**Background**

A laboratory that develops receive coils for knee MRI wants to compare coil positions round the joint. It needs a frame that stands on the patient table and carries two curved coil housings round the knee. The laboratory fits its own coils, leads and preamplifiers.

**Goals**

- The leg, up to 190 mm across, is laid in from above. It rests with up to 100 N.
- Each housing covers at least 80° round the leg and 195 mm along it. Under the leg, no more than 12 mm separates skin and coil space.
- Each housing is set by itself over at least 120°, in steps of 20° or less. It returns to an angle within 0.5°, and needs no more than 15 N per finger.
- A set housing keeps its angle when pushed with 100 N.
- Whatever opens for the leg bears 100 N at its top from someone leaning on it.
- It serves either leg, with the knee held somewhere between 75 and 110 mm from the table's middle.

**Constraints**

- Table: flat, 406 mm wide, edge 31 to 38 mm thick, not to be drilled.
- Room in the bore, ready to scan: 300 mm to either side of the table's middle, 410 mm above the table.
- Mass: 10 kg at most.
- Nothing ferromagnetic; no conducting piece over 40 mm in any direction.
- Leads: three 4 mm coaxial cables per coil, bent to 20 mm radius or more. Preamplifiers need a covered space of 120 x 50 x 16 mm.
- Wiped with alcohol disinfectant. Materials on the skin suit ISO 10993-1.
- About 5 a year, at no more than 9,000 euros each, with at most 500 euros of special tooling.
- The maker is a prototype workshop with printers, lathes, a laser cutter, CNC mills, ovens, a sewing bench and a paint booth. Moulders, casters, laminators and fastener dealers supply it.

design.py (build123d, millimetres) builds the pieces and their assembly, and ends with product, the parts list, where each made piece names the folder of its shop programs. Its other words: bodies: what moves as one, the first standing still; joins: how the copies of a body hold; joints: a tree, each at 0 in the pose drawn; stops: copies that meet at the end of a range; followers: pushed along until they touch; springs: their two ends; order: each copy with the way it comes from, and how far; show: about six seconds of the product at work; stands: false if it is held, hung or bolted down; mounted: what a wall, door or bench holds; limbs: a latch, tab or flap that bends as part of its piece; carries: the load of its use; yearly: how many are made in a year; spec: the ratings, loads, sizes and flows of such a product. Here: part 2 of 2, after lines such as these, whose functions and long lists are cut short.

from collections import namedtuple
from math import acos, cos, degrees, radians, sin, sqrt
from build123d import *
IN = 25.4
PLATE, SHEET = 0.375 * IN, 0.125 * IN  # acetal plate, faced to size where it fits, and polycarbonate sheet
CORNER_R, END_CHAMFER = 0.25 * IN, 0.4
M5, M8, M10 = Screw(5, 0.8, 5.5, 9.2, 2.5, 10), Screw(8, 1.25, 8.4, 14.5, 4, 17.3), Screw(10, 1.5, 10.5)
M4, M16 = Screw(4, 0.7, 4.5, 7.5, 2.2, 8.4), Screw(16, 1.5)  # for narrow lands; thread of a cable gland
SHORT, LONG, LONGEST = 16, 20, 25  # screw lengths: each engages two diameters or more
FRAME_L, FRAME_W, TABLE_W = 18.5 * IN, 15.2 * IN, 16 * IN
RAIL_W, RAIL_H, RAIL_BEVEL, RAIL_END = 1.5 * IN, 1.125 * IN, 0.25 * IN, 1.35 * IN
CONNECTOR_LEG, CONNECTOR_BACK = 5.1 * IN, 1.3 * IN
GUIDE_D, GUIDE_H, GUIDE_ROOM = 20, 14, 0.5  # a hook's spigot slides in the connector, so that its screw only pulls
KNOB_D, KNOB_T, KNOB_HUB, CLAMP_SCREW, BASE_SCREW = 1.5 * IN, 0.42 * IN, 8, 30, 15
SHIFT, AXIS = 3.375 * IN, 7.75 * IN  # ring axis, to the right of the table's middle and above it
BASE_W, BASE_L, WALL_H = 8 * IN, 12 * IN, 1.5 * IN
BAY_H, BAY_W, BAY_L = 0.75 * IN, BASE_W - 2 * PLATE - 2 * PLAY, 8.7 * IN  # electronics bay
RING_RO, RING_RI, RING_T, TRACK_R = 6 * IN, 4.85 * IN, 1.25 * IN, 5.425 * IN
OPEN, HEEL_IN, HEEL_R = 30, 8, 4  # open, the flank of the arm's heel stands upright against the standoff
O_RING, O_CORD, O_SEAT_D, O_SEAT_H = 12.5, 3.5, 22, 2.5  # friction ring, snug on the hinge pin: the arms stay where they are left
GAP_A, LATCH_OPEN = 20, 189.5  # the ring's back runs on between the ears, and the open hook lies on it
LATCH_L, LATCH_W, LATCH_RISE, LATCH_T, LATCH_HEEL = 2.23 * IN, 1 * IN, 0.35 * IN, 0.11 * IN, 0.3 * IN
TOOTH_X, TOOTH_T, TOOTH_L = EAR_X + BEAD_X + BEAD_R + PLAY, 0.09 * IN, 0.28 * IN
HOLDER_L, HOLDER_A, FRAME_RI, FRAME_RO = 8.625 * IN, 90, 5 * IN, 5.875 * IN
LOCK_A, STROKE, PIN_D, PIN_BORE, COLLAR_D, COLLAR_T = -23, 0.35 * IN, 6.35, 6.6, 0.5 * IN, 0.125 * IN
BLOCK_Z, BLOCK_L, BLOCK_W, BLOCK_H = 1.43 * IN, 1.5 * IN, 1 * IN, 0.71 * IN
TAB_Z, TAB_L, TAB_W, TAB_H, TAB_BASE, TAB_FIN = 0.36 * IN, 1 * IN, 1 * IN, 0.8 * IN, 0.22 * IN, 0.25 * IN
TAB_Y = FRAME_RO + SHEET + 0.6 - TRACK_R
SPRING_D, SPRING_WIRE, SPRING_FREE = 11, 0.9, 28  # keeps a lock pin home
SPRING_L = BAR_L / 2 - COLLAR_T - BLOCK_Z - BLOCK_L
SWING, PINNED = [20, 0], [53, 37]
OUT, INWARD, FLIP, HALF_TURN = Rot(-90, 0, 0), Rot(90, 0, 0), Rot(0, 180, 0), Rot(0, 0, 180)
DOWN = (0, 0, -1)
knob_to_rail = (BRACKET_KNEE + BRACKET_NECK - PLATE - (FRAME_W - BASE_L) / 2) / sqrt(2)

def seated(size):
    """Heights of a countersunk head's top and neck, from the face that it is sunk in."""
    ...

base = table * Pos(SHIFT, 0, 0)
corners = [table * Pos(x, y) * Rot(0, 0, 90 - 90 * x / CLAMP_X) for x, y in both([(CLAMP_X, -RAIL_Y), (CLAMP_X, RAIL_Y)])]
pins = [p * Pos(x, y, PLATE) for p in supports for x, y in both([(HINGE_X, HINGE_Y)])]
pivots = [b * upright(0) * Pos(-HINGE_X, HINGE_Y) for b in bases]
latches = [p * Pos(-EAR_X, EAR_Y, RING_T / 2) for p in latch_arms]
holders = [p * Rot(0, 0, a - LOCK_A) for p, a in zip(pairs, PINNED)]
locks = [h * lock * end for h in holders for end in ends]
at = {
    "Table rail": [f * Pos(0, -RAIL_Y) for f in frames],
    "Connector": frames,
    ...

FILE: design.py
def names(*pieces, part=0, of=1):
    """The copies of these pieces, or one of their equal shares: part 0 of 2 is the left pair's."""
    return [f"{p}-{k + 1}" for p in pieces for k in range(part * len(at[p]) // of, (part + 1) * len(at[p]) // of)]


def place_of(copy):
    piece, _, number = copy.rpartition("-")
    return at[piece][int(number) - 1]

def put(*pieces, way=(0, 0, 1), travel=60, **share):
    """A step for each copy, which comes from this side of its own axes."""
    return [{"put": [c], "from": Vector(way).transform(Plane(place_of(c)).reverse_transform, True), "travel": travel} for c in names(*pieces, **share)]


def made(finish, *pieces, material="acetal (POM)"):
    return {p: {"folder": p.lower().replace(" ", "_"), "material": material, "finish": finish} for p in pieces}


def thread(size, start, end):
    return [{"male": True, "d": size.d, "pitch": size.pitch, "from": [0, 0, start], "to": [0, 0, end]}]


def screws(size, length, finish, *pieces):
    top, neck = seated(size)
    return {p: {"bought": f"slotted countersunk nylon screw DIN 963 M{size.d}x{length}", "material": "PA6", "finish": finish,
                "threads": thread(size, neck, top - length)} for p in pieces}


def knob(size, length):
    return {"bought": f"nylon knob screw M{size.d}x{length}, six lobes", "material": "PA6", "finish": "#7d8793 plastic", "threads": thread(size, 0, -length)}


def joint(name, kind, on, place, limits=None, **more):
    span = {"range": limits} if limits else {}
    return {"name": name, "type": kind, "on": on, "moves": name, "at": place.position, "axis": place.z_axis.direction, **span, **more}


def pair_steps(k):
    """Builds one coil holder, and the arm pair round it."""
    own, axis = dict(part=k, of=2), holders[k].z_axis.direction
    holder = put("Outer cover", **own) + put("Guide block", way=(0, -1, 0), **own) + put("Block screw", **own)
    holder += put("Release tab", way=(0, 1, 0), **own) + put("Spring", way=(0, -1, 0), **own) + put("Lock pin", travel=120, **own)
    holder += put("End bar", way=(0, -1, 0), **own) + put("Cable side", "Plain side", "Bar screw", "Stud", "Wire elbow", **own)
    holder += put("Inner cover", way=(0, -1, 0), **own) + put("Cover screw", **own)
    pair = put("Catch arm", "Peg", "Peg screw", **own)
    # The elbow and its bare leads pass the track's neck; their sleeve is pushed on from the track's open end
    pair += [{"put": [f"@{SIDE[k]} holder"], "from": -axis, "travel": 60}] + put("Brace rod", "Latch arm", way=DOWN, **own)
    pair += put("Rod washer", "Rod screw", **own) + put("Latch hook", way=(0, 1, 0), **own) + put("Latch pin", "Latch screw", **own)
    return [{"group": f"{SIDE[k]} holder", "steps": holder}, {"group": f"{SIDE[k]} arms", "steps": pair}]

def fork_steps(k):
    """A support brings its pin and friction ring with it, and shuts the fork along the hinge's axis."""
    own, group = dict(part=k, of=4), f"support {k + 1}"
    steps = put(("Left support", "Right support")[k % 2], part=k // 2, of=2) + put("Hinge pin", **own) + put("Friction ring", way=DOWN, **own)
    return [{"group": group, "steps": steps}, {"put": [f"@{group}"], "from": pins[k].z_axis.direction, "travel": 50}]


def through_ring(copy, lift, *first):
    """It goes in and comes out along the ring axis, without taking off the arms."""
    return {"put": [copy], "path": [*first, [0, 0, lift], [0, -BASE_L - IN, 0]]}


SIDE, LOCKS = ["left", "right"], ["left front pin", "left rear pin", "right rear pin", "right front pin"]
CORNERS = ["left front", "left rear", "right front", "right rear"]
RED, DARK_RED, ORANGE, GREEN, TEAL = (f"{c} plastic" for c in ("#cc1216", "#a81414", "#f5520f", "#2a9424", "#17a5a5"))
BASE_STOP = FRAME_L / 2 - CONNECTOR_BACK - CORNER_R + sqrt(CORNER_R**2 - (CORNER_R - FRAME_W / 2 + RAIL_W + BASE_L / 2) ** 2) - BASE_W / 2

TAB_TIP = Vector(TRACK_R + TAB_Y + TAB_H, TAB_W / 2)
LOWEST = 180 - degrees(acos((AXIS - PLATE - BAY_H - SHEET) / TAB_TIP.length)) - TAB_TIP.get_angle(Vector(1, 0))  # the tabs reach the bay lid
TOP_GAP = sum(PINNED) - 2 * LOCK_A - HOLDER_A
UNLATCHED = {"left latch": 60, "right latch": 60}
BACKED_OFF = dict.fromkeys(["front knob", "rear knob"], 360 * (BASE_SCREW - knob_to_rail + 0.5) / M8.pitch)
FLEX_X = TOOTH_X / 2
SHUT = {**UNLATCHED, "left arms": -SWING[0]}

product = {
    "name": "Knee MRI RF coil enclosure",
    "yearly": 5,
    "pieces": {
        **made(RED, "Latch arm", "Catch arm"),
        **made(DARK_RED, "Table rail", "Table hook", "Bracket", "Lower rail"),
        **made(ORANGE, "Connector", "Base plate", "Side wall", "Divider", "Ledge", "End plate", "Standoff", "Left support", "Right support",
               "Cable side", "Plain side", "End bar"),
        **made(GREEN, "Latch hook", "Guide block", "Wire elbow", "Release tab"),
        **made(TEAL, "Brace rod", "Rod washer", "Hinge pin", "Hinge cap", "Latch pin", "Peg", "Stud", "Lock pin", "Dowel"),
        **made("#3a22d0 clear plastic", "Outer cover", "Inner cover", material="PC"),
        **made("clear", "Bay lid", material="PC"),
        **made("#77777a plastic", "Cradle", material="PA12"),
        **made("#77777a fabric", "Pad", material="fabric"),
        **screws(M5, LONG, "#3c4452 plastic", "Floor screw", "Plate screw", "Support screw"),
        **screws(M4, LONGEST, "#3c4452 plastic", "Bar screw", "Peg screw"),
        **screws(M4, SHORT, "#3c4452 plastic", "Cradle screw"),
        **screws(M5, SHORT, "#3c4452 plastic", "Cap screw", "Latch screw", "Cover screw"),
        **screws(M5, SHORT, "#8a8fb4 plastic", "Block screw"),
        **screws(M8, LONGEST, "black plastic", "Frame screw", "Bracket screw", "Rod screw"),
        "Lid screw": {"bought": f"slotted pan head nylon screw DIN 85 M5x{SHORT}", "material": "PA6", "finish": "#3c4452 plastic",
                      "threads": thread(M5, 0, -SHORT)},
        "Friction ring": {"bought": f"ORING {O_RING}x{O_CORD}", "material": "rubber EPDM"},
        "Cable gland": {"bought": "GLAND M16", "material": "PA6", "finish": "black plastic"},
        "Clamp knob": knob(M10, CLAMP_SCREW),
        "Base knob": knob(M8, BASE_SCREW),
        "Spring": {"bought": f"phosphor bronze compression spring {SPRING_WIRE} x {SPRING_D} x {SPRING_FREE} free, 0.47 N/mm",
                   "material": "phosphor bronze", "finish": "bronze", "grams": 1.6},
    },
    "bodies": {
        "clamp": names("Table rail", "Connector", "Frame screw"),
        **{f"{c} knob": names("Clamp knob", part=k, of=4) for k, c in enumerate(CORNERS)},
        **{f"{c} hook": names("Table hook", part=k, of=4) for k, c in enumerate(CORNERS)},
        "base": names("Base plate", "Side wall", "Divider", "Ledge", "End plate", "Floor screw", "Bracket", "Bracket screw", "Lower rail",
                      "Standoff", "Dowel", "Plate screw", "Left support", "Right support", "Support screw", "Bay lid", "Lid screw", "Cradle",
                      "Cradle screw", "Pad", "Hinge pin", "Friction ring", "Hinge cap", "Cap screw", "Cable gland"),
        "front knob": ["Base knob-1"],
        "rear knob": ["Base knob-2"],
        **{f"{s} arms": names("Latch arm", "Catch arm", "Brace rod", "Rod washer", "Rod screw", "Peg", "Peg screw", "Latch pin", "Latch screw",
                              part=k, of=2) for k, s in enumerate(SIDE)},
        **{f"{s} latch": names("Latch hook", part=k, of=2) for k, s in enumerate(SIDE)},
        **{f"{s} holder": names("Cable side", "Plain side", "End bar", "Bar screw", "Stud", "Wire elbow", "Outer cover", "Inner cover",
                                "Cover screw", "Guide block", "Block screw", "Spring", part=k, of=2) for k, s in enumerate(SIDE)},
        **{pin: names("Lock pin", "Release tab", part=k, of=4) for k, pin in enumerate(LOCKS)},
    },
    "joins": [["Pad-1", "Cradle-1", "rests"]]
    + [[elbow, side, "press"] for elbow, side in zip(names("Wire elbow"), names("Cable side"))]
    + [[stud, f"{('Cable side', 'Plain side')[k // 2 % 2]}-{k // 4 + 1}", "press"] for k, stud in enumerate(names("Stud"))]
    + [[dowel, f"Standoff-{(k // 2 + 2) % 4 + 1}", "press"] for k, dowel in enumerate(names("Dowel"))]
    + [[pin, tab, "press"] for pin, tab in zip(names("Lock pin"), names("Release tab"))],
    "joints": [
        # The base slides on the patient table, between the rails, and is pinned under either leg; its knobs stay in their brackets
        joint("base", "slide", "clamp", base * Rot(0, 90, 0), [-SHIFT - BASE_STOP, BASE_STOP - SHIFT], after=BACKED_OFF, lifts_off=True,
              holds_by=["Base knob-1", "Table rail-1"]),
        *[joint(name, "screw", "base", p, [0, 360 * BASE_SCREW / M8.pitch], pitch=M8.pitch, comes_out=True) for name, p in zip(BACKED_OFF, at["Base knob"])],
        # In use the table's side keeps a hook from turning, so that it only rises as its knob turns
        *[joint(f"{c} knob", "hinge", "clamp", p) for c, p in zip(CORNERS, at["Clamp knob"])],
        *[joint(f"{c} hook", "screw", f"{c} knob", p * FLIP, [0, 360 * (CLAMP_SCREW - 2 * PLATE + GUIDE_H) / M10.pitch], pitch=M10.pitch, comes_out=True)
          for c, p in zip(CORNERS, corners)],
        # The arms open while their holder lies wholly in them: pinned at 23 to 53 degrees, its lower edge above the supports
        *[joint(f"{s} arms", "hinge", "base", pivots[k], [-SWING[k], OPEN - SWING[k]], after=UNLATCHED,
                holds_by=[f"Friction ring-{2 * k + 1}", f"Latch arm-{k + 1}"]) for k, s in enumerate(SIDE)],
        # A latch swings freely; shut, its barb keeps it under the other pair's catch
        *[joint(f"{s} latch", "hinge", f"{s} arms", latches[k], [0, LATCH_OPEN], holds_by="hand") for k, s in enumerate(SIDE)],
        *[joint(f"{s} holder", "hinge", f"{s} arms", holders[k], [-TOP_GAP, LOWEST - PINNED[k]], after={**SHUT, **dict.fromkeys(LOCKS[2 * k:2 * k + 2], -STROKE)},
                holds_by=[f"Lock pin-{2 * k + 1}", f"Catch arm-{k + 1}"]) for k, s in enumerate(SIDE)],
        *[joint(pin, "slide", f"{SIDE[k // 2]} holder", locks[k] * Pos(0, 0, BLOCK_Z), [-STROKE, 0]) for k, pin in enumerate(LOCKS)],
    ],
    "limbs": [{"name": f"{s} tooth", "of": f"Latch hook-{k + 1}", "box": [[FLEX_X, -IN, -IN], [LATCH_L + 1, IN, IN]],
               "at": (latches[k] * Pos(FLEX_X, LATCH_RISE - LATCH_T / 2)).position, "axis": latches[k].z_axis.direction, "range": [0, 4]} for k, s in enumerate(SIDE)],
    "followers": [{"joint": f"{s} tooth", "between": [f"{s} tooth", f"Catch arm-{2 - k}"], "toward": -1} for k, s in enumerate(SIDE)],
    "stops": [
        {"joint": "base", "at": -SHIFT - BASE_STOP, "between": ["Base plate-1", "Connector-2"]},
        {"joint": "base", "at": BASE_STOP - SHIFT, "between": ["Base plate-1", "Connector-1"]},
        *[{"joint": f"{s} arms", "at": -SWING[k], "between": [f"Latch arm-{k + 1}", f"Lower rail-{k + 1}"]} for k, s in enumerate(SIDE)],
        *[{"joint": f"{s} arms", "at": OPEN - SWING[k], "between": [f"Latch arm-{k + 1}", f"Standoff-{2 * k + 2}"]} for k, s in enumerate(SIDE)],
        *[{"joint": f"{s} latch", "at": a, "between": [f"Latch hook-{k + 1}", f"Latch arm-{k + 1}"]} for k, s in enumerate(SIDE) for a in (0, LATCH_OPEN)],
        *[{"joint": f"{s} holder", "at": -TOP_GAP, "between": [f"Outer cover-{k + 1}", f"Outer cover-{2 - k}"]} for k, s in enumerate(SIDE)],
        *[{"joint": f"{s} holder", "at": LOWEST - PINNED[k], "between": [f"Release tab-{2 * k + 1}", "Bay lid-1"]} for k, s in enumerate(SIDE)],
        *[{"joint": pin, "at": 0, "between": [f"Lock pin-{k + 1}", f"{('Cable side', 'Plain side')[k % 2]}-{k // 2 + 1}"]} for k, pin in enumerate(LOCKS)],
        *[{"joint": pin, "at": -STROKE, "between": [f"Release tab-{k + 1}", f"Outer cover-{k // 2 + 1}"]} for k, pin in enumerate(LOCKS)],
    ],
    "springs": [{"copy": f"Spring-{k + 1}", "from": [f"{SIDE[k // 2]} holder", p.position], "to": [LOCKS[k], (p * Pos(0, 0, SPRING_L)).position]}
                for k, p in enumerate(at["Spring"])],
    "order": [
        *put("Connector", "Table rail", "Frame screw"), *put("Table hook", way=(0, -1, 0)), *put("Clamp knob"),
        *pair_steps(0), *pair_steps(1),
        {"group": "base", "steps": [
            *put("Base plate"), *put("Side wall", "Divider", "Ledge", "End plate", way=(0, 1, 0)), *put("Floor screw"),
            *put("Bracket", way=(0, -1, 0)), *put("Bracket screw", "Lower rail"), *put("Standoff", way=(1, 0, 0)), *put("Plate screw"),
            {"put": ["@right arms"], "from": [1, 0, 1], "travel": 150}, {"put": ["@left arms"], "from": [-1, 0, 1], "travel": 150},
            *[step for k in range(4) for step in fork_steps(k)], *put("Support screw")[:-4], *put("Dowel", "Hinge cap", "Cap screw", "Cable gland"),
            *[through_ring(c, 6 * IN, place_of(c).z_axis.direction * 2 * IN) for c in names("Support screw")[-4:]],
            through_ring("Bay lid-1", 6 * IN), *put("Lid screw"), through_ring("Cradle-1", IN), *put("Cradle screw"), through_ring("Pad-1", IN)]},
        {"put": ["@base"], "from": [0, 0, 1], "travel": 60}, *put("Base knob"),
    ],
    "show": [
        {"move": UNLATCHED, "seconds": 0.6},
        {"move": {"left arms": OPEN - SWING[0], "right arms": OPEN}, "seconds": 0.8},
        {"move": {"left arms": -SWING[0], "right arms": 0}, "seconds": 1.2},
        {"move": dict.fromkeys(UNLATCHED, 0), "seconds": 0.8},
        {"move": dict.fromkeys(LOCKS, -STROKE), "seconds": 0.5},
        {"move": {"left holder": 60, "right holder": 46}, "seconds": 2},
        {"move": dict.fromkeys(LOCKS, 0), "seconds": 0.5},
    ],
    "carries": [{"on": ["Pad-1"], "newtons": 100}],
    "stands": False,
    "mounted": names("Connector", "Table rail"),  # they lie on the table, whose edge the hooks pinch against them
    "spec": {"work": [{"drive": LOCKS[0], "by": "finger", "out": LOCKS[0], "travel": STROKE}]},
}
